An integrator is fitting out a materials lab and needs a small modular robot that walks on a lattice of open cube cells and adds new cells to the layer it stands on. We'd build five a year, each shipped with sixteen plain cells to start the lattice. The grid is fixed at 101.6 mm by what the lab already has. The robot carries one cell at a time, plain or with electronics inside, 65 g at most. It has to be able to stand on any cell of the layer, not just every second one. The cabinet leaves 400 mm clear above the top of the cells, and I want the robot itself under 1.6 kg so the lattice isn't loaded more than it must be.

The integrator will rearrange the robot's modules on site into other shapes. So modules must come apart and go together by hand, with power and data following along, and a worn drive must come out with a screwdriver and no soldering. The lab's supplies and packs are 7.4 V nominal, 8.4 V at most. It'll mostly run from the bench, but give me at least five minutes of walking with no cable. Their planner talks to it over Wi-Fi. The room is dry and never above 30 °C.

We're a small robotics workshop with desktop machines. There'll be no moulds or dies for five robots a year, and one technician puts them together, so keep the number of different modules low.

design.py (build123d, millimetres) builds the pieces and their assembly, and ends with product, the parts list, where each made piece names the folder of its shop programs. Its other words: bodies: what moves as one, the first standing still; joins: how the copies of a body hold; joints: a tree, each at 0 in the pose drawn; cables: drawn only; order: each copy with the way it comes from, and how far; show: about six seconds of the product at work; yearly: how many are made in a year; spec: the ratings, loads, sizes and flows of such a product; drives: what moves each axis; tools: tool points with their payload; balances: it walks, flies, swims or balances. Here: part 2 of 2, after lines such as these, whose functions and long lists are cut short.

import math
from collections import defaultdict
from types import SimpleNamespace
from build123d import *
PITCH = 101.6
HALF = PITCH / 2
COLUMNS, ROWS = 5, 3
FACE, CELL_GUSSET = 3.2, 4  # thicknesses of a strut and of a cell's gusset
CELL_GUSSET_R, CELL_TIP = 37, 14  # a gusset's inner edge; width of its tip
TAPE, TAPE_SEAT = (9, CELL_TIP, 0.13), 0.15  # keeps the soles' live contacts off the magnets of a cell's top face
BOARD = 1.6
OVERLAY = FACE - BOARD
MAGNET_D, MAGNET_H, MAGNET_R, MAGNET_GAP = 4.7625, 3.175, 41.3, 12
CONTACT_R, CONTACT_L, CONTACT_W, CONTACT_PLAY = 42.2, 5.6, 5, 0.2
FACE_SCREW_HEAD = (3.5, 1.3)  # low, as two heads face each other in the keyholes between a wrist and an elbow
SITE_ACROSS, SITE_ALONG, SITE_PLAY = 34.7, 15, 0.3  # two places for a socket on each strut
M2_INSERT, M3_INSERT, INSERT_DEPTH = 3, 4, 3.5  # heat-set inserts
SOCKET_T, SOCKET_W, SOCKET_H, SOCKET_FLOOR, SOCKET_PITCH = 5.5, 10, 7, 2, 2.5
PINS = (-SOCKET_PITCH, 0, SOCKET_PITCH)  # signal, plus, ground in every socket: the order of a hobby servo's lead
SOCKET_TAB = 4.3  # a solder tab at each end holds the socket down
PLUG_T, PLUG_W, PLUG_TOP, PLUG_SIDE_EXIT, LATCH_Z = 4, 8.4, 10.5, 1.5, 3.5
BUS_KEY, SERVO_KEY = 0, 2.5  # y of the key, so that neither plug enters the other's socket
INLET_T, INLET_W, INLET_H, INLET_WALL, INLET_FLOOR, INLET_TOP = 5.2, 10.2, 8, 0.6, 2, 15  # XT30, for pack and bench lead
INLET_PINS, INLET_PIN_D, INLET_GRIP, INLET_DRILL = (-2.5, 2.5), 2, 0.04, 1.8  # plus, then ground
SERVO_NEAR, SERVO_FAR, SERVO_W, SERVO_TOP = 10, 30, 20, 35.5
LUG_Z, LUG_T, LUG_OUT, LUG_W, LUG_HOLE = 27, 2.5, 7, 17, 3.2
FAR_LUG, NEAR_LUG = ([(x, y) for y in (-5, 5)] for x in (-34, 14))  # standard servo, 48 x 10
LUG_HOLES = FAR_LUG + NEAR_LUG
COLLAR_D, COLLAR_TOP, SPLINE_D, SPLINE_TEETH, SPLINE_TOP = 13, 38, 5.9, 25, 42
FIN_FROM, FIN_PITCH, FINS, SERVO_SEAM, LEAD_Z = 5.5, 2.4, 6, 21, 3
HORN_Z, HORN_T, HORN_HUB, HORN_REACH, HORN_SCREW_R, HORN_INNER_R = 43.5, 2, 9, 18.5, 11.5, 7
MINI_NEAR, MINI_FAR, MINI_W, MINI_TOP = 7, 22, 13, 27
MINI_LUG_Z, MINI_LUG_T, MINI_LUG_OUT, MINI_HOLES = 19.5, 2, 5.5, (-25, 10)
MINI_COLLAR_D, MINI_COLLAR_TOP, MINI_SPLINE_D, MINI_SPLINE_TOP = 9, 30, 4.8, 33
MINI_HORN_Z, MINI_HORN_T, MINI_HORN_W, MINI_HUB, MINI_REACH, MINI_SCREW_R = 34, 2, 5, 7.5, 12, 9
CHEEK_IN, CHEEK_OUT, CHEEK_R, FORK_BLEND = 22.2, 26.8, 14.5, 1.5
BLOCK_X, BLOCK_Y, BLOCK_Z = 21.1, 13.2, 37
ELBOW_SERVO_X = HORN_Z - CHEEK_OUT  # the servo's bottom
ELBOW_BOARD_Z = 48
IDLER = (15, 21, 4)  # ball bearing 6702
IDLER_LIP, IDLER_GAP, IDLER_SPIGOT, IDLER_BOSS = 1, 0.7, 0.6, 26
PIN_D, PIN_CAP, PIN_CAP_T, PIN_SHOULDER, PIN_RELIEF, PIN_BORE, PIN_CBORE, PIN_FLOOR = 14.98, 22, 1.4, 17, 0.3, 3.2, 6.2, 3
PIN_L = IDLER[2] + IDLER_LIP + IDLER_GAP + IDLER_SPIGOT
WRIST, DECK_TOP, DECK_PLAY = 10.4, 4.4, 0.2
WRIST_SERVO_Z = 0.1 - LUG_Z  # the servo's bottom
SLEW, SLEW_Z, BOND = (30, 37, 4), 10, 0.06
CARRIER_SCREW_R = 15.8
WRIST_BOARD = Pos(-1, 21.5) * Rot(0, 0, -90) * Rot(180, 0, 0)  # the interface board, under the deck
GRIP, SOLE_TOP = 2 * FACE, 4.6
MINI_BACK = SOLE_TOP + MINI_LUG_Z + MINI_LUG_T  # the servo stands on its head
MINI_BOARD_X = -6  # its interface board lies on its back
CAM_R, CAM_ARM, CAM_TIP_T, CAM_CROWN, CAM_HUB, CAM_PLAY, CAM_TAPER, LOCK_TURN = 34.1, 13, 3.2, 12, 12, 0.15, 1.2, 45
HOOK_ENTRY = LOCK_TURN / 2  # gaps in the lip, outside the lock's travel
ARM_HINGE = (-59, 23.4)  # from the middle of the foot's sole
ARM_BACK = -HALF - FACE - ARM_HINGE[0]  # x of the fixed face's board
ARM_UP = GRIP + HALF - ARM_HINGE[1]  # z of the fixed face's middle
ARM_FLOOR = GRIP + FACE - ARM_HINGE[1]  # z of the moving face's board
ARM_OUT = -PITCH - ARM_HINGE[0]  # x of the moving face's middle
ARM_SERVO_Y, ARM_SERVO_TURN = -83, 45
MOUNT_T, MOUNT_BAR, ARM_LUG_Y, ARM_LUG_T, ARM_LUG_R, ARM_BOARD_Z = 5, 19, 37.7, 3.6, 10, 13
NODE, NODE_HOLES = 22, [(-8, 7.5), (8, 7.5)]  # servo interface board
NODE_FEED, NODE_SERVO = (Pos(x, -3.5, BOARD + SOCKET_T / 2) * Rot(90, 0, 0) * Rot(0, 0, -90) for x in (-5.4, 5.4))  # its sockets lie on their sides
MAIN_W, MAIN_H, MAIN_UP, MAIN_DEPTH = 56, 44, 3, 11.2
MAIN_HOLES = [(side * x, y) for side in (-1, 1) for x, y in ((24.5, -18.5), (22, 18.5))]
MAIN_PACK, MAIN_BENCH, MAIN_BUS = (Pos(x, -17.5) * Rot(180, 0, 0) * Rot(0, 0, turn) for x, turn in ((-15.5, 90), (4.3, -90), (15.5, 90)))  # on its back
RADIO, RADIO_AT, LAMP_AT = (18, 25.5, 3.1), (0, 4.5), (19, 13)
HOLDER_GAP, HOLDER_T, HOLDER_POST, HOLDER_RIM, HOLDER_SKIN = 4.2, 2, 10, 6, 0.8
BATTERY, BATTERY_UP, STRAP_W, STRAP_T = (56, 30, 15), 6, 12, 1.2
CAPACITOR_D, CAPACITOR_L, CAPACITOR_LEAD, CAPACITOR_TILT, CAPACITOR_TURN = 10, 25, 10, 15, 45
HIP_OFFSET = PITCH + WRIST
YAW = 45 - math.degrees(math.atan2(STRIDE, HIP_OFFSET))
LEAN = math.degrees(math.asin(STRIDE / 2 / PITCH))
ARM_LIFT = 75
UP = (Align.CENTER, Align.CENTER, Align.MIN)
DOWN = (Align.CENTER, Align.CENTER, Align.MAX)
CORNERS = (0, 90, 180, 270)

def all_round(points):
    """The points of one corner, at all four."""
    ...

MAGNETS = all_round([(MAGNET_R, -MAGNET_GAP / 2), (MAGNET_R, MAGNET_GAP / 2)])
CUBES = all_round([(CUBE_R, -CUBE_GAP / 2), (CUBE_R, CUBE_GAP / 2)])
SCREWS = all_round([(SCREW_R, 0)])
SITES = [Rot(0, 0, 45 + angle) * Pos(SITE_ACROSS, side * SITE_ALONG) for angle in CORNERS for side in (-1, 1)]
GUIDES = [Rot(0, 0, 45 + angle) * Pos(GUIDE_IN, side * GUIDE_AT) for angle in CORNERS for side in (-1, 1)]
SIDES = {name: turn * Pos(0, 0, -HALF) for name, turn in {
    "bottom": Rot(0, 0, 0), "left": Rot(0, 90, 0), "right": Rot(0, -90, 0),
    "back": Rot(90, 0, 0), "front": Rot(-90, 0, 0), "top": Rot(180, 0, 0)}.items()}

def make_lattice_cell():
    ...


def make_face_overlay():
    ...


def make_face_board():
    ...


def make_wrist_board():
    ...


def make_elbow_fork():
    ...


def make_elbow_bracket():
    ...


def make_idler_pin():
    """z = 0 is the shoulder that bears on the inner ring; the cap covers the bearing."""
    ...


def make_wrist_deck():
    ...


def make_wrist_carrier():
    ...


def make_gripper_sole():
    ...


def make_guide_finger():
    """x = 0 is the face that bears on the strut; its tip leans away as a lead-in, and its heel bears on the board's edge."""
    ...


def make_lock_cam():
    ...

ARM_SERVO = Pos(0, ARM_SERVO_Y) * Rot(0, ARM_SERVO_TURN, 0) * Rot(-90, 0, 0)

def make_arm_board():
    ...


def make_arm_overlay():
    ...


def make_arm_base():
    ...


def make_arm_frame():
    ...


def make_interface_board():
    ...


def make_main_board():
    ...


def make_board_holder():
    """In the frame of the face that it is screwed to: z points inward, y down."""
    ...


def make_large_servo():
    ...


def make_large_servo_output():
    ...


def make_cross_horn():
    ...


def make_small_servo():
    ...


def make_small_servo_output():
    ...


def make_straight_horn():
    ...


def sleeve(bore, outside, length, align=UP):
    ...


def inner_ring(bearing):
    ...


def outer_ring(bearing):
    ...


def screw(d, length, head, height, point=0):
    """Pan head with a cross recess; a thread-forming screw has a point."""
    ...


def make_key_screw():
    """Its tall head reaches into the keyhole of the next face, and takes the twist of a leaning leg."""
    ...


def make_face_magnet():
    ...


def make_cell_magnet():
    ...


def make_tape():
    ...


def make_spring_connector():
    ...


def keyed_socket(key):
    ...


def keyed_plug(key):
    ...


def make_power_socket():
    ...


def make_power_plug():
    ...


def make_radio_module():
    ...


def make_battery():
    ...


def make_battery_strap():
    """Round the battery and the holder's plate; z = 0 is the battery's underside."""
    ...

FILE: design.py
def make_capacitor():
    """Radial electrolytic on its leads; z = 0 is the board."""
    with BuildPart() as capacitor:
        with GridLocations(0, SOCKET_TAB, 1, 2):
            Cylinder(0.4, CAPACITOR_LEAD + 2, align=UP)
            Box(2.4, 1.4, 0.6, align=UP)  # the lead's end, bent over on its pad
        with Locations(Pos(0, 0, CAPACITOR_LEAD) * Rot(0, 0, CAPACITOR_TURN) * Rot(0, CAPACITOR_TILT, 0)):
            Cylinder(CAPACITOR_D / 2, CAPACITOR_L, align=UP)
        fillet([e for e in capacitor.edges().filter_by(GeomType.CIRCLE) if e.radius > 1], 0.8)
    return capacitor.part


def make_banana_plug():
    with BuildPart() as plug:
        Cylinder(4.5, 28, align=UP)
        Cylinder(2, 46, align=UP)
        chamfer(plug.edges().sort_by(Axis.Z)[-1], 1)
    return plug.part


# ================= Where the copies go, and in what order =================

PLACES, BODIES, GROUPS, JOINS, DRIVES = defaultdict(list), defaultdict(list), {}, [], []
FLIP = Rot(180, 0, 0)


def copy(piece, at, body):
    PLACES[piece].append(at)
    BODIES[body].append(f"{piece}-{len(PLACES[piece])}")
    return BODIES[body][-1]


def point(frame, *xyz):
    return [round(v, 3) for v in (frame * Pos(*xyz)).position]


def way(frame, *xyz):
    return [round(v, 6) for v in ((frame * Pos(*xyz)).position - frame.position).normalized()]


def moves(frame, *legs):
    return [[round(v, 3) for v in (frame * Pos(*leg)).position - frame.position] for leg in legs]


def put(names, frame=None, toward=(0, 0, 1), travel=30):
    step = {"put": [names] if isinstance(names, str) else list(names)}
    return {**step, "from": way(frame, *toward), "travel": travel} if frame else step


def group(name, steps):
    GROUPS["@" + name] = steps
    return "@" + name


def flat(steps):
    return [one for step in steps for one in (flat(step) if isinstance(step, list) else [step])]


def groups_of(steps):
    """The groups that these steps need, each after those that it is built from."""
    for name in (name for step in flat(steps) for name in step["put"] if name in GROUPS):
        yield from groups_of(GROUPS[name])
        yield {"group": name[1:], "steps": flat(GROUPS[name])}


def join(names, other, how):
    JOINS.extend([name, other, how] for name in names)
    return names


def copies(piece, frame, spots, body, z=0, turn=Rot(0, 0, 0)):
    return [copy(piece, frame * Pos(x, y, z) * turn, body) for x, y in spots]


def face(at, body, board="Face board", cover="Face overlay", magnets=MAGNETS):
    """A face, as a group. Spring connectors and sockets are reflowed on the bare board; overlay, magnets and plugs follow when it is cold."""
    plate, skin = copy(board, at * Pos(0, 0, OVERLAY), body), copy(cover, at, body)
    contacts = join([copy("Spring connector", at * Rot(0, 0, a) * Pos(CONTACT_R, 0), body) for a in CORNERS], plate, "solder")
    discs = join(copies("Face magnet", at, magnets, body), plate, "glue")
    if cover in ("Face overlay", "Arm overlay"):
        join(discs, skin, "press")  # the acetal is also primed and bonded to its board with instant adhesive
    else:
        join([plate], skin, "glue")
    hot, plugs = [put(contacts, at, (0, 0, -1), 10)], []
    cold = [put(skin, at, (0, 0, -1), 25)] + [put(discs, at, (0, 0, -1), 10)] * bool(discs) + [plugs]
    return SimpleNamespace(at=at, body=body, board=plate, cover=skin, hot=hot, cold=cold, plugs=plugs, name=group(f"{plate} with {skin}", [put(plate), hot, cold]),
                           magnets={name: at * Pos(*spot) for name, spot in zip(discs, magnets)})


def mate(one, other):
    """Magnets that meet across a face joint. Two active faces hold 50 N and peel at about 2 N m, before a servo stalls."""
    JOINS.extend([a, b, "magnet"] for a, p in one.magnets.items() for b, q in other.magnets.items() if (p.position - q.position).length < 1)


def socket(at, board, body, steps, plugs, kind="Bus", way_in=((0, 0, 15),)):
    """A socket soldered to a board, with the plug of its lead."""
    base, plug = copy(f"{kind} socket", at, body), copy(f"{kind} plug", at, body)
    JOINS.extend([[base, board, "solder"], [plug, base, "press" if kind == "Power" else "snap"]])
    steps.append(put(base, at, travel=15))
    plugs.append({"put": [plug], "path": moves(at, *way_in)})
    return body, at * Pos(0, 0, INLET_TOP if kind == "Power" else PLUG_TOP)


def site(on, frame, *near):
    """The socket place of a face that lies nearest to a point."""
    return min((on.at * Pos(0, 0, FACE) * s for s in SITES), key=lambda at: (at.position - Vector(point(frame, *near))).length)


def tap(on, frame, *near):
    """A socket on a face; its plug comes in through the face's window."""
    return socket(site(on, frame, *near), on.board, on.body, on.hot, on.plugs, way_in=((0, 0, SOCKET_H), (-SITE_ALONG, 0, 0), (0, 0, -HALF)))


def sideways(end, outward=False):
    """Wires may also leave a plug's cap flat, across the strut."""
    body, at = end
    side = 1 if outward else -1
    return body, at * Pos(side * SOCKET_T / 2, 0, -PLUG_SIDE_EXIT) * Rot(0, 90 * side, 0)


def interface(at, body):
    """A servo's interface board, with the plugs of its feed and of the servo."""
    board = copy("Interface board", at, body)
    steps, plugs = [put(board)], []
    feed, motor = socket(at * NODE_FEED, board, body, steps, plugs), socket(at * NODE_SERVO, board, body, steps, plugs, "Servo")
    return SimpleNamespace(at=at, board=board, name=group(board + " with sockets", [steps, plugs]), feed=feed, servo=motor)


def screwed_interface(at, body, piece):
    node = interface(at, body)
    inserts = join(copies("Insert", at, NODE_HOLES, body), piece, "press")
    return node, [put(inserts, at), put(node.name, at), put(copies("Face screw", at, NODE_HOLES, body, BOARD), at)]


def screw_face(on, piece, spots=SCREWS, insert="Insert", bolt="Face screw"):
    """Inserts in a piece, and the screws that draw a face onto it: the steps for each."""
    inserts = join(copies(insert, on.at, spots, on.body, FACE, FLIP), piece, "press")
    screws = copies(bolt, on.at, spots, on.body, OVERLAY, FLIP)
    return put(inserts, on.at, (0, 0, -1), 15), put(screws, on.at, (0, 0, -1), 25)


def servo(joint, at, fixed, moving, turn, size="Large"):
    """A servo in its frame; turn is the angle at which its output stands."""
    # Horn, pin and lug screws that run in metal have a nylon locking patch
    # Rated is what a servo holds for long, peak its stall torque
    spin = at * Rot(0, 0, turn)
    case, output = copy(f"{size} servo", at, fixed), copy(f"{size} servo output", spin, moving)
    if size == "Large":
        horn, bolt = copy("Cross horn", spin, moving), copy("Horn screw", spin * Pos(0, 0, HORN_Z + HORN_T), moving)
        DRIVES.append({"joint": joint, "by": [case, output], "rated": 1.1, "peak": 3.4, "speed": 430})
    else:
        horn, bolt = copy("Straight horn", spin, moving), copy("Small horn screw", spin * Pos(0, 0, MINI_HORN_Z + MINI_HORN_T), moving)
        DRIVES.append({"joint": joint, "by": [case, output], "rated": 0.14, "peak": 0.42, "speed": 460})
    return SimpleNamespace(at=at, spin=spin, body=fixed, case=case, unit=[case, output], horn=horn, bolt=bolt)


def idler(at, pinned, pinned_body, housing, housing_body):
    """Bearing, pin, screw and insert; z = 0 is the outside of the cheek."""
    seat = at * Pos(0, 0, -IDLER[2])
    rings = [copy("Idler outer ring", seat, housing_body), copy("Idler inner ring", seat, pinned_body)]
    pin, bolt = copy("Idler pin", at, pinned_body), copy("Pin screw", at * Pos(0, 0, PIN_FLOOR - PIN_L), pinned_body)
    insert = copy("Large insert", at * Pos(0, 0, -PIN_L), pinned_body)
    JOINS.extend([[rings[0], housing, "press"], [insert, pinned, "press"]])
    return put(insert, at), [put(rings, at), put(pin, at), put(bolt, at)]


def voxel(name, at, body):
    faces = {side: face(at * frame, body) for side, frame in SIDES.items()}
    JOINS.extend([a.board, b.board, "solder"] for a in faces.values() for b in faces.values()
                 if a.board < b.board and (a.at.position - b.at.position).length < PITCH - 1)
    boards = [put(group(f.board + " with connectors", [put(f.board), f.hot]), f.at, (0, 0, -1), PITCH) for f in faces.values()]
    return SimpleNamespace(at=at, **faces, name=group(name, [put(boards[0]["put"]), boards[1:], [f.cold for f in faces.values()]]))


def cell(at, body, blue=()):
    frame = copy("Lattice cell", at, body)
    steps, magnets = [put(frame)], {}
    for name, side in SIDES.items():
        cubes = join(copies("Cell magnet", at * side, CUBES, body, TAPE_SEAT * (name == "top")), frame, "glue")
        magnets.update({cube: at * side * Pos(*spot) for cube, spot in zip(cubes, CUBES)})
        steps.append(put(cubes, at * side, (0, 0, -1), 10))
    # The other top corners are insulated with clear tape
    tapes = [copy("Blue tape" if angle in blue else "Clear tape", at * Rot(0, 0, angle) * Pos(CELL_GUSSET_R + TAPE[0] / 2, 0, HALF - TAPE_SEAT) * FLIP, body) for angle in CORNERS]
    steps.append(put(join(tapes, frame, "glue"), at, travel=10))
    return SimpleNamespace(at=at, frame=frame, magnets=magnets, name=group(frame + " with magnets", steps))


def wrist(joint, at, fixed, moving, turn):
    rotor_at = at * Rot(0, 0, turn)
    base, rotor = face(at, fixed, "Wrist board", "Wrist deck"), face(rotor_at * Pos(0, 0, WRIST) * FLIP, moving)
    drive = servo(joint, at * Pos(0, 0, WRIST_SERVO_Z), fixed, moving, turn)
    carrier = copy("Wrist carrier", rotor_at, moving)
    rings = [copy("Wrist outer ring", at * Pos(0, 0, SLEW_Z), moving), copy("Wrist inner ring", at * Pos(0, 0, SLEW_Z), fixed)]
    JOINS.extend([[rings[0], carrier, "glue"], [rings[1], base.cover, "glue"]])
    inserts, screws = screw_face(rotor, carrier, insert="Short insert")
    node, node_steps = screwed_interface(at * WRIST_BOARD, fixed, base.cover)
    horn_holes = all_round([(CARRIER_SCREW_R, 0)])
    lug_inserts = put(join(copies("Large insert", drive.at, NEAR_LUG, fixed, LUG_Z + LUG_T, FLIP), base.cover, "press"), at, (0, 0, -1))
    horn_inserts = put(join(copies("Short insert", drive.spin, horn_holes, moving, HORN_Z), carrier, "press"), at)
    steps = [put(base.name), lug_inserts, put(drive.unit, at, (0, 0, -1), 50), put(copies("Arm lug screw", drive.at, NEAR_LUG, fixed, LUG_Z, FLIP), at, (0, 0, -1), 40), *node_steps,
             put(rings, at), put(group(joint + " carrier", [put(carrier), inserts, horn_inserts]), at), put(drive.horn, at), put(drive.bolt, at),
             put(copies("Face screw", drive.spin, horn_holes, moving, HORN_Z + HORN_T), at), put(rotor.name, at), screws]
    return SimpleNamespace(at=at, base=base, rotor=rotor, drive=drive, node=node, name=group(joint + " wrist", steps))


def elbow(joint, at, lower, upper, lean):
    """at is the fork's face; the upper half leans about x."""
    leg = at * Pos(0, 0, HALF) * Rot(lean, 0, 0)
    top = leg * Pos(0, 0, HALF) * FLIP
    under, over = face(at, lower), face(top, upper)
    fork, bracket = copy("Elbow fork", at, lower), copy("Elbow bracket", top, upper)
    drive = servo(joint, leg * Pos(ELBOW_SERVO_X, 0) * Rot(0, -90, 0) * Rot(0, 0, 180), upper, lower, lean)
    pin_insert, pin_steps = idler(at * Pos(CHEEK_OUT, 0, HALF) * Rot(0, 90, 0), bracket, upper, fork, lower)
    (fork_inserts, fork_screws), (bracket_inserts, bracket_screws) = screw_face(under, fork), screw_face(over, bracket, bolt="Key screw")
    node = interface(top * Rot(0, 0, 180 * (lean > 0)) * Pos(0, -BLOCK_Y, ELBOW_BOARD_Z) * Rot(90, 0, 0) * Rot(0, 0, 180), upper)  # toward the other leg
    join([node.board], bracket, "glue")  # double-sided tape
    motor = group(joint + " bracket", [put(bracket), bracket_inserts, pin_insert, put(drive.unit, top, travel=60),
                                       put(copies("Long lug screw", drive.at, FAR_LUG, upper, LUG_Z + LUG_T), drive.at, travel=50), put(node.name, node.at)])
    horn_screws = copies("Plastic screw", drive.spin, [(0, -HORN_SCREW_R), (HORN_SCREW_R, 0), (0, HORN_SCREW_R)], lower, HORN_Z + HORN_T)
    steps = [put(fork), fork_inserts, put(motor, at, travel=70), *pin_steps, put(drive.horn, drive.at), put(drive.bolt, drive.at), put(horn_screws, drive.at),
             put(under.name, at, (0, 0, -1)), fork_screws, put(over.name, top, (0, 0, -1)), bracket_screws]
    return SimpleNamespace(at=at, leg=leg, under=under, over=over, drive=drive, node=node, name=group(joint + " elbow", steps))


def gripper(joint, at, body, held, guides=GUIDES):
    """A gripper, locked on a cell."""
    # The sole takes a wrist's board, which has no socket pads to meet those of the face on top of it
    sole, top = face(at, body, "Wrist board", "Gripper sole", []), face(at * Pos(0, 0, GRIP) * FLIP, body)
    fingers = join(join([copy("Guide finger", at * g, body) for g in guides], sole.cover, "glue"), sole.board, "glue")
    drive = servo(joint, at * Pos(0, 0, MINI_BACK) * FLIP, body, joint, LOCK_TURN, "Small")
    cam = copy("Lock cam", at * Rot(0, 0, -LOCK_TURN), joint)
    node = interface(at * Pos(MINI_BOARD_X, 0, MINI_BACK) * Rot(0, 0, 90), body)
    join([top.board], sole.board, "solder")  # reflowed land on land, before covers and magnets go on
    join([node.board], drive.case, "glue")  # double-sided tape
    if held.frame in BODIES[body]:
        join([sole.cover], held.frame, "rests")  # the cell's struts are shut in between sole and cam until the lock opens
    lug_screws = copies("Small lug screw", at, [(x, 0) for x in MINI_HOLES], body, SOLE_TOP + MINI_LUG_T)
    hook_in = {"put": [cam], "turn": {"at": point(at, 0, 0, 0), "axis": way(at, 0, 0, 1), "angle": -HOOK_ENTRY},
               "path": moves(at, (0, 0, CAM_CROWN / 2 - HALF), (PITCH, 0, 0))}
    steps = [put(sole.board), put(top.board, at), sole.hot, top.hot, sole.cold, top.cold, put(fingers, at, (0, 0, -1)),
             put(drive.unit, at, travel=40), put(lug_screws, at, travel=40), put(node.name, at),
             put(held.name, at, (0, 0, -1)), hook_in, put(drive.horn, drive.at, travel=120), put(drive.bolt, drive.at, travel=120)]
    return SimpleNamespace(at=at, sole=sole, top=top, drive=drive, node=node, name=group(joint + " gripper", steps))


def carrying_arm(at):
    """at is the hinge."""
    lifted = at * Rot(0, ARM_LIFT, 0)
    fixed = face(at * Pos(ARM_BACK + FACE, 0, ARM_UP) * Rot(0, -90, 0), "foot A", "Arm board", "Arm overlay")
    moving = face(lifted * Pos(ARM_OUT, 0, ARM_FLOOR - FACE), "arm")
    base, frame = copy("Arm base", at, "foot A"), copy("Arm frame", lifted, "arm")
    drive = servo("arm", at * ARM_SERVO, "foot A", "arm", ARM_LIFT - ARM_SERVO_TURN)
    pin_insert, pin_steps = idler(at * Pos(0, ARM_LUG_Y + IDLER_GAP + IDLER_LIP + IDLER[2]) * Rot(-90, 0, 0), base, "foot A", frame, "arm")
    (base_inserts, base_screws), (frame_inserts, frame_screws) = screw_face(fixed, base), screw_face(moving, frame)
    node, node_steps = screwed_interface(at * Pos(ARM_BACK, 0, ARM_BOARD_Z) * Rot(0, 90, 0) * Rot(0, 0, -90), "foot A", base)
    lug_inserts = put(join(copies("Large insert", drive.at, LUG_HOLES, "foot A", LUG_Z + LUG_T, FLIP), base, "press"), at, (0, -1, 0))
    horn_screws = copies("Plastic screw", drive.spin, all_round([(HORN_INNER_R, 0)]), "arm", HORN_Z + HORN_T)
    steps = [put(frame), frame_inserts, {"put": [drive.horn], "path": [[0, 10, 0], [40, 0, 10]]}, put(horn_screws, at, (0, 1, 0), 100),
             put(drive.unit, at, (0, -1, 0)), put(drive.bolt, at, (0, 1, 0), 100), put(group("arm base", [put(base), base_inserts, pin_insert, lug_inserts, *node_steps]), at, (1, 0, 1), 60),
             put(copies("Arm lug screw", drive.at, LUG_HOLES, "foot A", LUG_Z, FLIP), at, (0, -1, 0), 50), *pin_steps,
             put(fixed.name, at, (1, 0, 0)), base_screws, put(moving.name, moving.at, (0, 0, -1)), frame_screws]
    return SimpleNamespace(at=at, lifted=lifted, fixed=fixed, moving=moving, drive=drive, node=node, name=group("carrying arm", steps))


def controller(on):
    """Main board, battery and holder, screwed behind a face."""
    at, body = on.at, on.body
    board_at, pack_at = at * Pos(0, -MAIN_UP, MAIN_DEPTH) * FLIP, at * Pos(0, 0, MAIN_DEPTH + HOLDER_GAP + HOLDER_T)
    holder, board = copy("Board holder", at, body), copy("Main board", board_at, body)
    radio = join([copy("Radio module", board_at * Pos(*RADIO_AT, BOARD), body)], board, "solder")
    pack, strap = copy("Battery", pack_at * Pos(0, -BATTERY_UP), body), copy("Battery strap", pack_at, body)
    join([pack, holder], strap, "tie")
    board_steps = [put(board), put(radio, board_at)]
    ports = [socket(board_at * place, board, body, board_steps, on.plugs, kind) for place, kind in ((MAIN_PACK, "Power"), (MAIN_BENCH, "Power"), (MAIN_BUS, "Bus"))]
    inserts, screws = screw_face(on, holder, SCREWS[::2])
    steps = [put(holder), inserts, {"put": [group("main board", board_steps)], "path": moves(at, (0, 0, 3), (0, MAIN_W, 0))},
             put(copies("Small lug screw", board_at, MAIN_HOLES, body, 0, FLIP), at)]
    on.hot += [put(group("controller", steps), at, travel=50), screws]
    # The pack goes in last, and comes out for its balance charger, through the voxel's back window
    on.cold += [{"put": [pack], "path": moves(at, (0, 0, BATTERY[2]), (0, BATTERY_UP, 0), (0, 0, PITCH))}, {"put": [strap], "in_place": "wound"}]
    return SimpleNamespace(at=at, board_at=board_at, pack_at=pack_at, battery=ports[0], bench=ports[1], bus=ports[2])


SOLE_A, SOLE_B = Pos(0, 0, PITCH), Pos(PITCH, PITCH, PITCH)
BLUE = {(2, 0): (0, 180), **{key: CORNERS for key in ((0, 0), (3, 0), (1, 1), (2, 1), (3, 1), (4, 1))}}
lattice = {(i, j): cell(Pos(i * PITCH, j * PITCH, HALF), "foot A", BLUE.get((i, j), ())) for j in range(ROWS) for i in range(COLUMNS)}
grip_a, grip_b = gripper("lock A", SOLE_A, "foot A", lattice[0, 0]), gripper("lock B", SOLE_B, "foot B", lattice[1, 1])
foot_a, foot_b = voxel("foot voxel", SOLE_A * Pos(0, 0, GRIP + HALF), "foot A"), voxel("control voxel", SOLE_B * Pos(0, 0, GRIP + HALF), "foot B")
wrist_a, wrist_b = wrist("yaw A", foot_a.at * Pos(0, 0, HALF), "foot A", "fork A", YAW), wrist("yaw B", foot_b.at * Pos(0, 0, HALF), "foot B", "fork B", YAW)
elbow_a = elbow("ankle A", wrist_a.at * Rot(0, 0, YAW) * Pos(0, 0, WRIST), "fork A", "leg A", -LEAN)
elbow_b = elbow("ankle B", wrist_b.at * Rot(0, 0, YAW) * Pos(0, 0, WRIST), "fork B", "leg B", LEAN)
leg_a, leg_b = voxel("voxel of leg A", elbow_a.leg * Pos(0, 0, PITCH), "leg A"), voxel("voxel of leg B", elbow_b.leg * Pos(0, 0, PITCH), "leg B")
hip = wrist("hip", leg_b.at * Pos(-HALF, 0) * Rot(0, -90, 0), "leg B", "leg A", 2 * LEAN)
arm = carrying_arm(SOLE_A * Pos(ARM_HINGE[0], 0, ARM_HINGE[1]))
SOLE_C = arm.lifted * Pos(ARM_OUT, 0, -ARM_HINGE[1])
load = cell(SOLE_C * Pos(0, 0, -HALF), "arm")
# Only the two fingers farthest from the hinge are fitted: the others would drag a cell along as the arm swings off it
grip_c = gripper("lock C", SOLE_C * Rot(0, 0, -90), "arm", load, sorted(GUIDES, key=lambda g: g.position.Y)[:2])
control = controller(foot_b.front)

for pair in [(grip_a.top, foot_a.bottom), (foot_a.top, wrist_a.base), (wrist_a.rotor, elbow_a.under), (elbow_a.over, leg_a.bottom), (leg_a.right, hip.rotor),
             (hip.base, leg_b.left), (leg_b.bottom, elbow_b.over), (elbow_b.under, wrist_b.rotor), (wrist_b.base, foot_b.top), (foot_b.bottom, grip_b.top),
             (foot_a.left, arm.fixed), (arm.moving, grip_c.top),
             *[(one, lattice[near]) for (i, j), one in lattice.items() for near in ((i + 1, j), (i, j + 1)) if near in lattice]]:
    mate(*pair)

capacitor_at = site(foot_a.left, foot_a.at, -HALF, -36, -15) * Pos(0, SOCKET_TAB / 2)  # on the plus pad and a ground tab
foot_a.left.hot.append(put(join([copy("Bulk capacitor", capacitor_at, "foot A")], foot_a.left.board, "solder"), capacitor_at))

# ================= Wiring =================
# Supply: one bus of 7.4 V, from the 2S pack (20 A) or the bench lead (8.4 V), whichever is higher: each has an XT30 inlet and an ideal diode.
# It passes an 8 A slow fuse in a holder, the cut-off transistor and a shunt. The start button closes that transistor and the controller keeps it closed;
# the stop button, or a low pack, opens it and so cuts all drives and all logic.
# Bus (serial line, plus, ground; 8 A): main board, control voxel, then from face to face by spring connectors, and over each joint by a grey jumper (20 AWG).
# Every lead runs from pin 1 to pin 1.
# Logic: 3.3 V, from a regulator on the main board (300 mA) and on each interface board (10 mA).
# Motors and encoders: each of the six large servos (stalled, 4.8 A at 7.4 V and 5.4 A at 8.4 V) and three small ones (1.3 and 1.5 A) has its own driver and potentiometer,
# and is fed and pulsed by its interface board through its yellow, red and black lead; a grey feed joins that board to the nearest face.
# Current: a step draws 5 A at most (3.5 A hold ankle and hip), as the joints move on slow ramps. Each interface board has a shunt, and backs its servo off
# after 0.1 s over 3 A (0.8 A for a lock); the controller halts the gait when its own shunt reads 7 A, so the fuse is left for short circuits.
# There are no brakes, fans or other sensors.

CABLES = []
# A lead's wire diameter, its colours from pin 1 on, and where its wires lie across its start and its end
GREY = (1.5, ["#c9c7c2 plastic"] * 3, PINS, PINS)
SERVO_LEAD = (1.3, ["#e8c520 plastic", "#d0401e plastic", "black plastic"], (-1.3, 0, 1.3), PINS)
PAIR = (2, ["#d0202a plastic", "black plastic"], (-1, 1), INLET_PINS)


def via(body, frame, *stations):
    """Points that a lead passes: x, y, z and its direction there."""
    return [(body, Vector(point(frame, *s[:3])), Vector(way(frame, *s[3:]))) for s in stations]

def lead(kind, start, stations, end):
    """Wires side by side, from one plug or grommet to another."""
    d, colours, first, last = kind
    route = [*via(*start, (0, 0, 0, 0, 0, 1)), *stations, *via(*end, (0, 0, 0, 0, 0, -1))]
    across, spread = Vector(way(start[1], 0, 1, 0)), []
    for before, (_, _, ahead) in zip([route[0], *route], route):
        across = (across - (before[2] + ahead) * (across.dot(ahead) / max(1 + before[2].dot(ahead), 0.01)))
        spread.append(across := (across - ahead * across.dot(ahead)).normalized())
    twist = spread[-1].get_signed_angle(Vector(way(end[1], 0, 1, 0)), route[-1][2])  # along the way, so that each wire meets its own pin
    spread = [side.rotate(Axis((0, 0, 0), ahead), twist * k / (len(route) - 1)) for k, (side, (_, _, ahead)) in enumerate(zip(spread, route))]
    for k, colour in enumerate(colours):
        shifts = [first[k], *[(k - (len(colours) - 1) / 2) * d] * len(stations), last[k]]
        CABLES.append({"d": d, "finish": colour, "through": [[body, [round(v, 2) for v in at + side * shift], [round(v, 3) for v in ahead]]
                                                             for (body, at, ahead), side, shift in zip(route, spread, shifts)]})


def grommet(drive, x=SERVO_NEAR + 1.5):
    return drive.body, drive.at * Pos(x, 0, LEAD_Z) * Rot(0, 90, 0)


TUCKED = [(21, -9, -25, 0, -1, -0.1), (10, -18, -26, -1, 0, 0), (-26, -16, -29, -1, 0.1, -0.1)]
LOOPED = [(19, -4, -33, 0, -0.3, -1), (15, -14, -58, 0.1, -0.1, -1), (18, -15, -81, -0.1, 0, -1), (5, -15, -93, -1, 0, 0), (-8, -15, -82, 0, 0, 1),
          (-8, -15, -50, -0.3, 0, 1), (-28, -14, -32, -1, 0.2, 0.4)]
for module, host, spare in ((wrist_a, foot_a.top, TUCKED), (wrist_b, foot_b.top, TUCKED), (hip, leg_b.left, LOOPED)):
    at, body = module.at, host.body
    lead(SERVO_LEAD, grommet(module.drive), via(body, at, *spare, (-37, 0, -27, 0, 1, 0.2), (-26, 15, -23, 1, 0, 0.1), (14, 16, -20, 1, 0, 0.1), (23, 16.1, -12, 0, 0, 1)),
         module.node.servo)
    lead(GREY, tap(host, at, 36, 15, 0), via(body, at, (32, 23, -22, -0.5, 0.8, 0), (25, 29, -13, -0.2, 0, 1)), module.node.feed)

# Each jumper lies in a spare bight, which pays out toward the ends of its joint's range
THROUGH_A = [(15, -36), (21, -28, 23, 0.3, 0.8, -0.1), (14, -12, 18, -1, 0.4, -0.1), (-12, -12, 17, -1, 0, 0), (-26, 0, 16, 0, 1, 0), (-12, 9, 17, 1, 0.3, 0.2), (0, 27, 27, 0, 1, 0.5)]
THROUGH_B = [(36, -15), (28, -22, 23, -0.8, -0.3, -0.1), (17, -10, 18, 0, 1, -0.1), (6, 13, 17, -1, 0.2, 0), (-17, 4, 17, -0.1, -1, 0), (-4, -10, 19, 0.5, -0.8, 0.3), (0, -28, 27, 0, -1, 0.5)]
for module, foot, side, (across, *through) in ((elbow_a, foot_a, 1, THROUGH_A), (elbow_b, foot_b, -1, THROUGH_B)):
    leg, upper, lower = module.leg, module.over.body, module.under.body

    def inward(*stations, hand=-side):
        """The interface board faces the other leg, so its two sockets change places from one elbow to the other."""
        return [(hand * x, side * y, z, hand * a, side * b, c) for x, y, z, a, b, c in stations]

    # Both leads reach the board through the bracket's window, clear of the fork's swing
    lead(SERVO_LEAD, grommet(module.drive), via(upper, leg, *inward(
        (8, -8, -19, -0.6, -0.8, 0), (1, -16, -7, 0, -0.1, 1), (4, -16, 11, -0.2, -0.8, 1), (7.5, -20, 19.5, 0.8, -0.8, 0.7), (21.5, -25.5, 28, 0.8, -0.7, 0.7),
        (19, -29.5, 42.5, -1, -0.1, 0.4), (8.5, -18.5, 44, -0.2, 0.8, -0.6), (3, -3, 44, -0.3, 1, 0), hand=1), *inward(
        (0.5, 11.5, 39.5, -0.3, 0.6, -1), (1, 17.5, 28, 0.3, 0.6, -0.6), (4, 23.5, 14, 0.2, 0.1, -0.8), (4.5, 29.5, -12, 0, -0.2, -1), (5, 23.5, -17, 0, -1, 0))), module.node.servo)
    lead(GREY, tap(module.over, leg, 15 * side, 36 * side, HALF), via(upper, leg, *inward(
        (-19, 30.5, 30.5, -0.7, -0.6, -0.1), (-22, 22, 37.5, 0.2, -0.3, 0.8), (-8.5, 16, 44.5, 1, 0.2, 0.1), (-0.5, 19, 31, -0.3, 0.1, -0.6),
        (-2.5, 24, 16.5, 0, 0.2, -0.8), (-3, 31, -10, 0.1, 0, -1), (-4, 24, -17.5, -0.2, -0.9, 0))), module.node.feed)
    lead(GREY, tap(module.under, module.at, *across, 0), via(lower, module.at, *through), tap(module.over, leg, -15 * side, 36 * side, HALF))
    out = foot.at * Pos(0, 0, HALF) * Rot(0, 0, 90 - 90 * side)
    lead(GREY, tap(module.under, out, 36, -15, 0), via(lower, out, (31, -26, 33, -0.5, -0.85, 0))
         + via(foot.top.body, out, (23, -62, 4, -0.05, 0, -1), (29, -30, -23, 0.5, 0.85, 0)), tap(foot.top, out, 36, -15, 0))

lead(GREY, tap(elbow_a.over, elbow_a.leg, 36, 15, HALF), via("leg A", elbow_a.leg, (44, 14, 29.5, 1, -0.1, 0), (55, 14, 38, 1, 0, 1))
     + via("leg B", leg_b.at, (-26, -31, -35, 1, 0, 0.5), (-3, -24, -17, 0.2, 1, 0.3), (0, 8, -10, 0.1, 0.3, 1), (2, -8, 3, 0, -1, 0), (-2, -28, 10, -0.5, -0.7, 0.6),
           (-18, -35, 18, -1, -0.1, -0.1)), tap(leg_b.left, leg_b.at, -HALF, -36, 15))

for module, host in ((grip_a, foot_a.bottom), (grip_b, foot_b.bottom), (grip_c, arm.moving)):
    at, body = module.at, host.body
    lead(SERVO_LEAD, grommet(module.drive, MINI_NEAR), via(body, at, (15, -7, 20, 0, -1, -0.3), (7, -15, 19, -1, 0, 0), (-18, -12, 19, -1, 0.1, 0), (-28, 0, 20, 0, 1, 0),
                                                           (-20, 11, 19, 1, 0, 0), (11, 11, 17, 1, 0, 0), (19, 7, 24, -0.1, -0.2, 1)), module.node.servo)
    lead(GREY, sideways(tap(host, at, 15, -36, 0)), via(body, at, (10, -26, 19, 0.2, 1, 0), (19, -16, 19, 0.3, 1, 0), (19, -7, 25, -0.5, 0.5, 1)), module.node.feed)

lead(SERVO_LEAD, grommet(arm.drive), via("foot A", arm.drive.at, (20, -8, 3, 0, -1, 0), (11, -16, 3, -1, 0, 0), (-26, -16, 3, -1, 0.2, 0), (-40, -4, 5, -0.1, 1, 0.3),
                                         (-38, 3, 15, 0.2, -0.2, 1), (-33, -15, 20, 0.6, -1, 0), (-8, -23, 21, 1, 0, 0.1))
     + via("foot A", arm.at, (23, -46, 7, 0.3, 1, -0.1), (24, -22, 18, 0, 0.6, 1), (17, -9, 35, -0.8, 0.5, 0)), arm.node.servo)
lead(GREY, sideways(tap(arm.fixed, arm.at, 0, 15, 70)), via("foot A", arm.at, (2, 6, 60, 1, -0.2, -0.3), (19, 6, 48, 0, 0, -1), (14, 6, 34, -0.8, 0, -0.6)), arm.node.feed)
lead(GREY, sideways(tap(arm.moving, arm.lifted, -79, 15, ARM_FLOOR), True), via("arm", arm.at, (-27, 40, 78, 0.1, 1, -0.7))
     + via("foot A", arm.at, (-20, 64, 28, 0.2, 1, -0.2), (-10, 78, 44, 0.2, 0, 1), (-5, 58, 61, 0, -1, 0.1)), sideways(tap(arm.fixed, arm.at, 0, 36, 49), True))

lead(GREY, control.bus, via("foot B", foot_b.at, (24, -14, -15, 0.7, 0.7, 0), (35, 6, -22, 0.1, 1, -0.3)), tap(foot_b.bottom, foot_b.at, 36, 15, -HALF))
lead(PAIR, ("foot B", control.pack_at * Pos(-BATTERY[0] / 2, -BATTERY_UP - 8, 10) * Rot(0, -90, 0)),
     via("foot B", foot_b.at, (-38, -20, 4, 0, 0.3, -1), (-32, -14, -10, 0.7, 0.3, -0.6), (-22, -14, -14.5, 0.9, -0.4, 0)), control.battery)
BENCH_PLUGS = [Pos(-385, y, 4.5) * Rot(0, 0, turn) * Rot(0, 90, 0) for y, turn in ((262, 148), (296, 135))]
bench_plugs = [copy(name, at, "foot A") for name, at in zip(("Red bench plug", "Black bench plug"), BENCH_PLUGS)]
for colour, plug, k in zip(PAIR[1], BENCH_PLUGS, (0, 1)):
    lead((2.6, [colour], [INLET_PINS[k]], [0]), control.bench,
         via("foot B", foot_b.at, (-10, -4 + 4 * k, -5 + 2 * k, -0.8, 0.4, 0.4), (-55, 4 * k, 2 - 4 * k, -1, 0, -0.1))
         + via("foot A", Pos(), (-58, 102 + 4 * k, 122 + 2 * k, -1, 0.1, -0.3), (-137, 125 + 4 * k, 88 + 2 * k, -0.8, 0.45, -0.6), (-225, 205 + 5 * k, 18, -0.8, 0.45, -0.45), (-305, 228 + 12 * k, 3, -1, 0.35, 0)), ("foot A", plug * FLIP))

legs = group("legs", [put(hip.name), put(leg_a.name, hip.at), put(leg_b.name, hip.at, (0, 0, -1), 50),
                      put(elbow_a.name, elbow_a.leg, (0, 0, -1)), put(elbow_b.name, elbow_b.leg, (0, 0, -1))])
hand = group("arm with its gripper", [put(arm.name), put(grip_c.name, SOLE_C, (0, 0, -1), 60)])
ORDER = [*[put({(0, 0): grip_a, (1, 1): grip_b}.get(key, one).name, SOLE_A, travel=150) for key, one in lattice.items()],
          *[put(module.name, SOLE_A, travel=120) for module in (foot_a, foot_b, wrist_a, wrist_b)], put(legs, SOLE_A, travel=60), put(hand, SOLE_A, (-1, 0, 0), 60),
         put(bench_plugs, SOLE_A)]


def stance(across, along, lift=0):
    """The five leg joints that put foot B over a cell, so many mm above it."""
    stride = math.sqrt((across * PITCH) ** 2 + (along * PITCH) ** 2 - HIP_OFFSET**2)
    yaw = math.degrees(math.atan2(along, across) - math.atan2(stride, HIP_OFFSET)) - YAW
    spread, rise = math.degrees(math.asin(math.hypot(stride, lift) / 2 / PITCH)) - LEAN, math.degrees(math.atan2(lift, stride))
    return {joint: round(v, 3) for joint, v in {"yaw A": yaw, "ankle A": spread - rise, "hip": 2 * spread, "ankle B": spread + rise, "yaw B": -yaw}.items()}


def hinge(name, on, moves, frame, axis, low, high):
    return {"name": name, "type": "hinge", "on": on, "moves": moves, "at": point(frame, 0, 0, 0), "axis": way(frame, *axis), "range": [round(low, 1), round(high, 1)]}


def made(name, material, finish, **more):
    return {name: {"folder": name.lower().replace(" ", "_"), "material": material, "finish": finish, **more}}


def bought(name, material, finish, grams, **more):
    return {"bought": name, "material": material, "finish": finish, "grams": grams, **more}


def tapped(d, pitch, top):
    return [{"male": False, "d": d, "pitch": pitch, "from": [0, 0, top], "to": [0, 0, top - 6]}]


if __name__ == "__main__":
    def each(name, piece):
        return [at * piece for at in PLACES[name]]

    assembly = Compound(children=[
        *each("Lattice cell", make_lattice_cell()),  # Lattice cell
        *each("Face board", make_face_board()),  # Face board
        *each("Face overlay", make_face_overlay()),  # Face overlay
        *each("Elbow fork", make_elbow_fork()),  # Elbow fork
        *each("Elbow bracket", make_elbow_bracket()),  # Elbow bracket
        *each("Idler pin", make_idler_pin()),  # Idler pin
        *each("Wrist board", make_wrist_board()),  # Wrist board
        *each("Wrist deck", make_wrist_deck()),  # Wrist deck
        *each("Wrist carrier", make_wrist_carrier()),  # Wrist carrier
        *each("Gripper sole", make_gripper_sole()),  # Gripper sole
        *each("Guide finger", make_guide_finger()),  # Guide finger
        *each("Lock cam", make_lock_cam()),  # Lock cam
        *each("Arm board", make_arm_board()),  # Arm board
        *each("Arm overlay", make_arm_overlay()),  # Arm overlay
        *each("Arm base", make_arm_base()),  # Arm base
        *each("Arm frame", make_arm_frame()),  # Arm frame
        *each("Interface board", make_interface_board()),  # Interface board
        *each("Main board", make_main_board()),  # Main board
        *each("Board holder", make_board_holder()),  # Board holder
        *each("Cell magnet", make_cell_magnet()),  # Cell magnet
        *each("Face magnet", make_face_magnet()),  # Face magnet
        *each("Blue tape", make_tape()),  # Blue tape
        *each("Clear tape", make_tape()),  # Clear tape
        *each("Spring connector", make_spring_connector()),  # Spring connector
        *each("Large servo", make_large_servo()),  # Large servo
        *each("Large servo output", make_large_servo_output()),  # Large servo output
        *each("Cross horn", make_cross_horn()),  # Cross horn
        *each("Small servo", make_small_servo()),  # Small servo
        *each("Small servo output", make_small_servo_output()),  # Small servo output
        *each("Straight horn", make_straight_horn()),  # Straight horn
        *each("Idler inner ring", inner_ring(IDLER)),  # Idler inner ring
        *each("Idler outer ring", outer_ring(IDLER)),  # Idler outer ring
        *each("Wrist inner ring", inner_ring(SLEW)),  # Wrist inner ring
        *each("Wrist outer ring", outer_ring(SLEW)),  # Wrist outer ring
        *each("Bus socket", keyed_socket(BUS_KEY)),  # Bus socket
        *each("Bus plug", keyed_plug(BUS_KEY)),  # Bus plug
        *each("Servo socket", keyed_socket(SERVO_KEY)),  # Servo socket
        *each("Servo plug", keyed_plug(SERVO_KEY)),  # Servo plug
        *each("Power socket", make_power_socket()),  # Power socket
        *each("Power plug", make_power_plug()),  # Power plug
        *each("Radio module", make_radio_module()),  # Radio module
        *each("Battery", make_battery()),  # Battery
        *each("Battery strap", make_battery_strap()),  # Battery strap
        *each("Bulk capacitor", make_capacitor()),  # Bulk capacitor
        *each("Red bench plug", make_banana_plug()),  # Red bench plug
        *each("Black bench plug", make_banana_plug()),  # Black bench plug
        *each("Insert", sleeve(2, M2_INSERT, 2.5, DOWN)),  # Insert
        *each("Short insert", sleeve(2, M2_INSERT, 2, DOWN)),  # Short insert
        *each("Large insert", sleeve(3, M3_INSERT, 3, DOWN)),  # Large insert
        *each("Face screw", screw(2, 4, *FACE_SCREW_HEAD)),  # Face screw
        *each("Key screw", make_key_screw()),  # Key screw
        *each("Small horn screw", screw(2, 8, 4, 1.6)),  # Small horn screw
        *each("Horn screw", screw(3, 8, 5.6, 2.4)),  # Horn screw
        *each("Pin screw", screw(3, 6, 5.6, 2.4)),  # Pin screw
        *each("Small lug screw", screw(2.2, 6.5, 4.2, 1.8, 1.8)),  # Small lug screw
        *each("Plastic screw", screw(2.2, 6.5, 4.2, 1.8, 1.8)),  # Plastic screw
        *each("Arm lug screw", screw(3, 6, 5.6, 2.4)),  # Arm lug screw
        *each("Long lug screw", screw(2.9, 9.5, 5.5, 2.4, 2.3)),  # Long lug screw
    ])

LARGE_SERVO = "hobby servo standard 68 g, digital, coreless motor, titanium gears, two ball bearings, rated 6 to 8.4 V, 3.4 N m and 4.8 A at 7.4 V"
SMALL_SERVO = "hobby servo micro 22 g, digital, metal gears, ball bearing, rated 6 to 8.4 V, 0.42 N m and 1.3 A at 7.4 V"
M2X4_THREAD = [{"male": True, "d": 2, "pitch": 0.4, "from": [0, 0, 0], "to": [0, 0, -4]}]
product = {
    "name": "Modular voxel assembler robot",
    "yearly": 5,
    "pieces": {
        **made("Lattice cell", "PLA", "white plastic"),
        **made("Face board", "FR4", "black plastic"),
        **made("Face overlay", "acetal (POM)", "white plastic"),
        **made("Elbow fork", "PLA", "black plastic"),
        **made("Elbow bracket", "PLA", "black plastic"),
        **made("Idler pin", "acetal (POM)", "black plastic"),
        **made("Wrist board", "FR4", "black plastic"),
        **made("Wrist deck", "PLA", "white plastic"),
        **made("Wrist carrier", "PLA", "black plastic"),
        **made("Gripper sole", "PLA", "white plastic"),
        **made("Guide finger", "PLA", "black plastic"),
        **made("Lock cam", "resin", "#b9bcc8 plastic"),
        **made("Arm board", "FR4", "black plastic"),
        **made("Arm overlay", "acetal (POM)", "white plastic"),
        **made("Arm base", "PLA", "#77777c plastic"),
        **made("Arm frame", "PLA", "#8e8e94 plastic"),
        **made("Interface board", "FR4", "#c8903a plastic"),
        **made("Main board", "FR4", "#c8903a plastic"),
        **made("Board holder", "PLA", "#77777c plastic"),
        "Cell magnet": bought("neodymium cube magnet 3.175 mm, nickel-plated", "neodymium", "nickel", 0.24),
        "Face magnet": {"bought": f"MAGNET {MAGNET_D}x{MAGNET_H}"},
        "Blue tape": bought("insulating tape 0.13 mm, blue", "PVC", "#2f8fe0 plastic", 0.02),
        "Clear tape": bought("insulating tape 0.13 mm, clear", "PVC", "clear", 0.02),
        "Spring connector": bought("genderless spring connector, 6 pins, surface mount, 10 V 3 A", "gilt contacts in plastic", "#6b5a35 plastic", 0.08),
        "Large servo": bought(LARGE_SERVO, "pa6, glass-filled", "#232326 plastic", 66.7),
        "Large servo output": bought(LARGE_SERVO, "steel", "steel", 1.3, threads=tapped(3, 0.5, SPLINE_TOP)),
        "Cross horn": bought("servo horn, four arms, 25 teeth", "PA6-GF30", "black plastic", 1.5),
        "Small servo": bought(SMALL_SERVO, "pa6, glass-filled", "#232326 plastic", 21.2),
        "Small servo output": bought(SMALL_SERVO, "steel", "steel", 0.8, threads=tapped(2, 0.4, MINI_SPLINE_TOP)),
        "Straight horn": bought("servo horn, two arms, 25 teeth, micro", "PA6-GF30", "black plastic", 0.5),
        "Idler inner ring": bought("ball bearing 6702-2RS, 15 x 21 x 4", "bearing steel", "ground steel", 1.4),
        "Idler outer ring": bought("ball bearing 6702-2RS, 15 x 21 x 4", "bearing steel", "ground steel", 2.2),
        "Wrist inner ring": bought("ball bearing 6706-2RS, 30 x 37 x 4", "bearing steel", "ground steel", 3),
        "Wrist outer ring": bought("ball bearing 6706-2RS, 30 x 37 x 4", "bearing steel", "ground steel", 5),
        "Bus socket": bought("keyed socket, coding A, 3 ways, 2.5 mm, surface mount with two solder tabs, 8 A", "PA6", "white plastic", 0.4),
        "Bus plug": bought("keyed plug, coding A, with detent and strain-relief cap, straight or side exit, 3 ways, 2.5 mm, 8 A", "PA6", "white plastic", 0.5),
        "Servo socket": bought("keyed socket, coding B, 3 ways, 2.5 mm, surface mount with two solder tabs, 8 A", "PA6", "white plastic", 0.4),
        "Servo plug": bought("keyed plug, coding B, with detent and strain-relief cap, crimped on the servo's lead, 3 ways, 2.5 mm, 8 A", "PA6", "white plastic", 0.5),
        "Power socket": bought("XT30UPB-M power connector, through-hole, 15 A", "PA6", "black plastic", 0.8),
        "Power plug": bought("XT30U-F power plug, 15 A", "PA6", "black plastic", 1),
        "Radio module": bought("ESP32-WROOM-32E wireless microcontroller module, 3.3 V", "FR4 and tinned steel", "zinc steel", 2.5),
        "Battery": bought("lithium polymer battery pack 2S 7.4 V 800 mAh 25C, with protection board, its thermistor and a balance socket", "lithium polymer", "#30343c plastic", 48),
        "Battery strap": bought("hook-and-loop strap 12 mm", "fabric", "black plastic", 1),
        "Bulk capacitor": bought("electrolytic capacitor 2200 uF 16 V, 10 x 25, radial", "aluminium", "#2c2c30 plastic", 3),
        "Red bench plug": bought("banana plug 4 mm, 16 A, red", "brass in pvc", "#d0202a plastic", 5),
        "Black bench plug": bought("banana plug 4 mm, 16 A, black", "brass in pvc", "black plastic", 5),
        "Insert": {"bought": "INSERT M2x2.5"},
        "Short insert": {"bought": "INSERT M2x2"},
        "Large insert": {"bought": "INSERT M3x3"},
        "Face screw": bought("pan head screw JIS B 1111 M2x4, cross recess, head 3.5 x 1.3", "steel", "zinc steel", 0.15, threads=M2X4_THREAD),
        "Key screw": bought("slotted capstan screw DIN 404 M2x4", "steel", "zinc steel", 0.3, threads=M2X4_THREAD),
        "Small horn screw": {"bought": "ISO7045 M2x8"},
        "Horn screw": {"bought": "ISO7045 M3x8"},
        "Pin screw": {"bought": "ISO7045 M3x6", "finish": "blackened steel"},
        "Small lug screw": {"bought": "TAPPING 2.2x6.5"},
        "Plastic screw": {"bought": "TAPPING 2.2x6.5"},
        "Arm lug screw": {"bought": "ISO7045 M3x6"},
        "Long lug screw": {"bought": "TAPPING 2.9x9.5"},
    },
    "bodies": dict(BODIES),
    "joins": JOINS,
    "joints": [
        hinge("yaw A", "foot A", "fork A", wrist_a.at, (0, 0, 1), -90 - YAW, 90 - YAW),
        hinge("ankle A", "fork A", "leg A", elbow_a.leg, (-1, 0, 0), -90 - LEAN, 90 - LEAN),
        # The hip's 180 degrees are clocked to reach the cell two along and one across, by which a foot changes between the odd and the even cells
        hinge("hip", "leg A", "leg B", hip.at, (0, 0, -1), -20 - 2 * LEAN, 160 - 2 * LEAN),
        hinge("ankle B", "leg B", "fork B", elbow_b.leg, (-1, 0, 0), -90 - LEAN, 90 - LEAN),
        hinge("yaw B", "fork B", "foot B", wrist_b.at, (0, 0, 1), YAW - 90, YAW + 90),
        hinge("arm", "foot A", "arm", arm.at, (0, 1, 0), -ARM_LIFT, 90 - ARM_LIFT),
        hinge("lock A", "foot A", "lock A", SOLE_A, (0, 0, 1), 0, LOCK_TURN),
        hinge("lock B", "foot B", "lock B", SOLE_B, (0, 0, 1), 0, LOCK_TURN),
        hinge("lock C", "arm", "lock C", SOLE_C, (0, 0, 1), 0, LOCK_TURN),
    ],
    # The working step is to the diagonal cell: with the rated load, ankle B holds 0.75 N m and the standing leg's magnets 1.4 N m (they peel at 2.2 under its weight).
    # The long steps, of two cells or two and one, ask up to 1.2 N m of ankle A and 1.6 N m of ankle B: over rated, but under half of peak. So they last 2 s at most,
    # with 4 s of rest on both feet (0.9 N m rms), and foot A makes them only with its gripper empty (1.9 N m on the magnets).
    "drives": DRIVES,
    "tools": [{"on": grip_c.sole.cover, "at": point(SOLE_C, 0, 0, -HALF), "payload_kg": 0.065}],
    "balances": True,
    "cables": CABLES,
    "order": [*groups_of(ORDER), *ORDER],
    "show": [
        {"light": True, "seconds": 0.3},
        {"move": {"lock B": LOCK_TURN}, "seconds": 0.4},
        *[{"move": stance(1, 1, lift), "seconds": 0.15, "steady": True} for lift in (4, 8, 14, 25)],
        {"move": stance(1.5, 1, 25), "seconds": 0.7, "steady": True},
        {"move": stance(2, 1, 20), "seconds": 0.9, "steady": True},
        *[{"move": stance(2, 1, lift), "seconds": 0.15, "steady": True} for lift in (16, 12, 8, 4, 2, 0)],
        {"move": {"lock B": 0}, "seconds": 0.4},
        {"move": {"arm": -ARM_LIFT}, "seconds": 1.4},
        {"move": {"lock C": LOCK_TURN}, "seconds": 0.4},
        {"move": {"lock A": LOCK_TURN}, "seconds": 0.4},
    ],
    "spec": {"grams": 1350 + 560, "volts": 7.4},
}
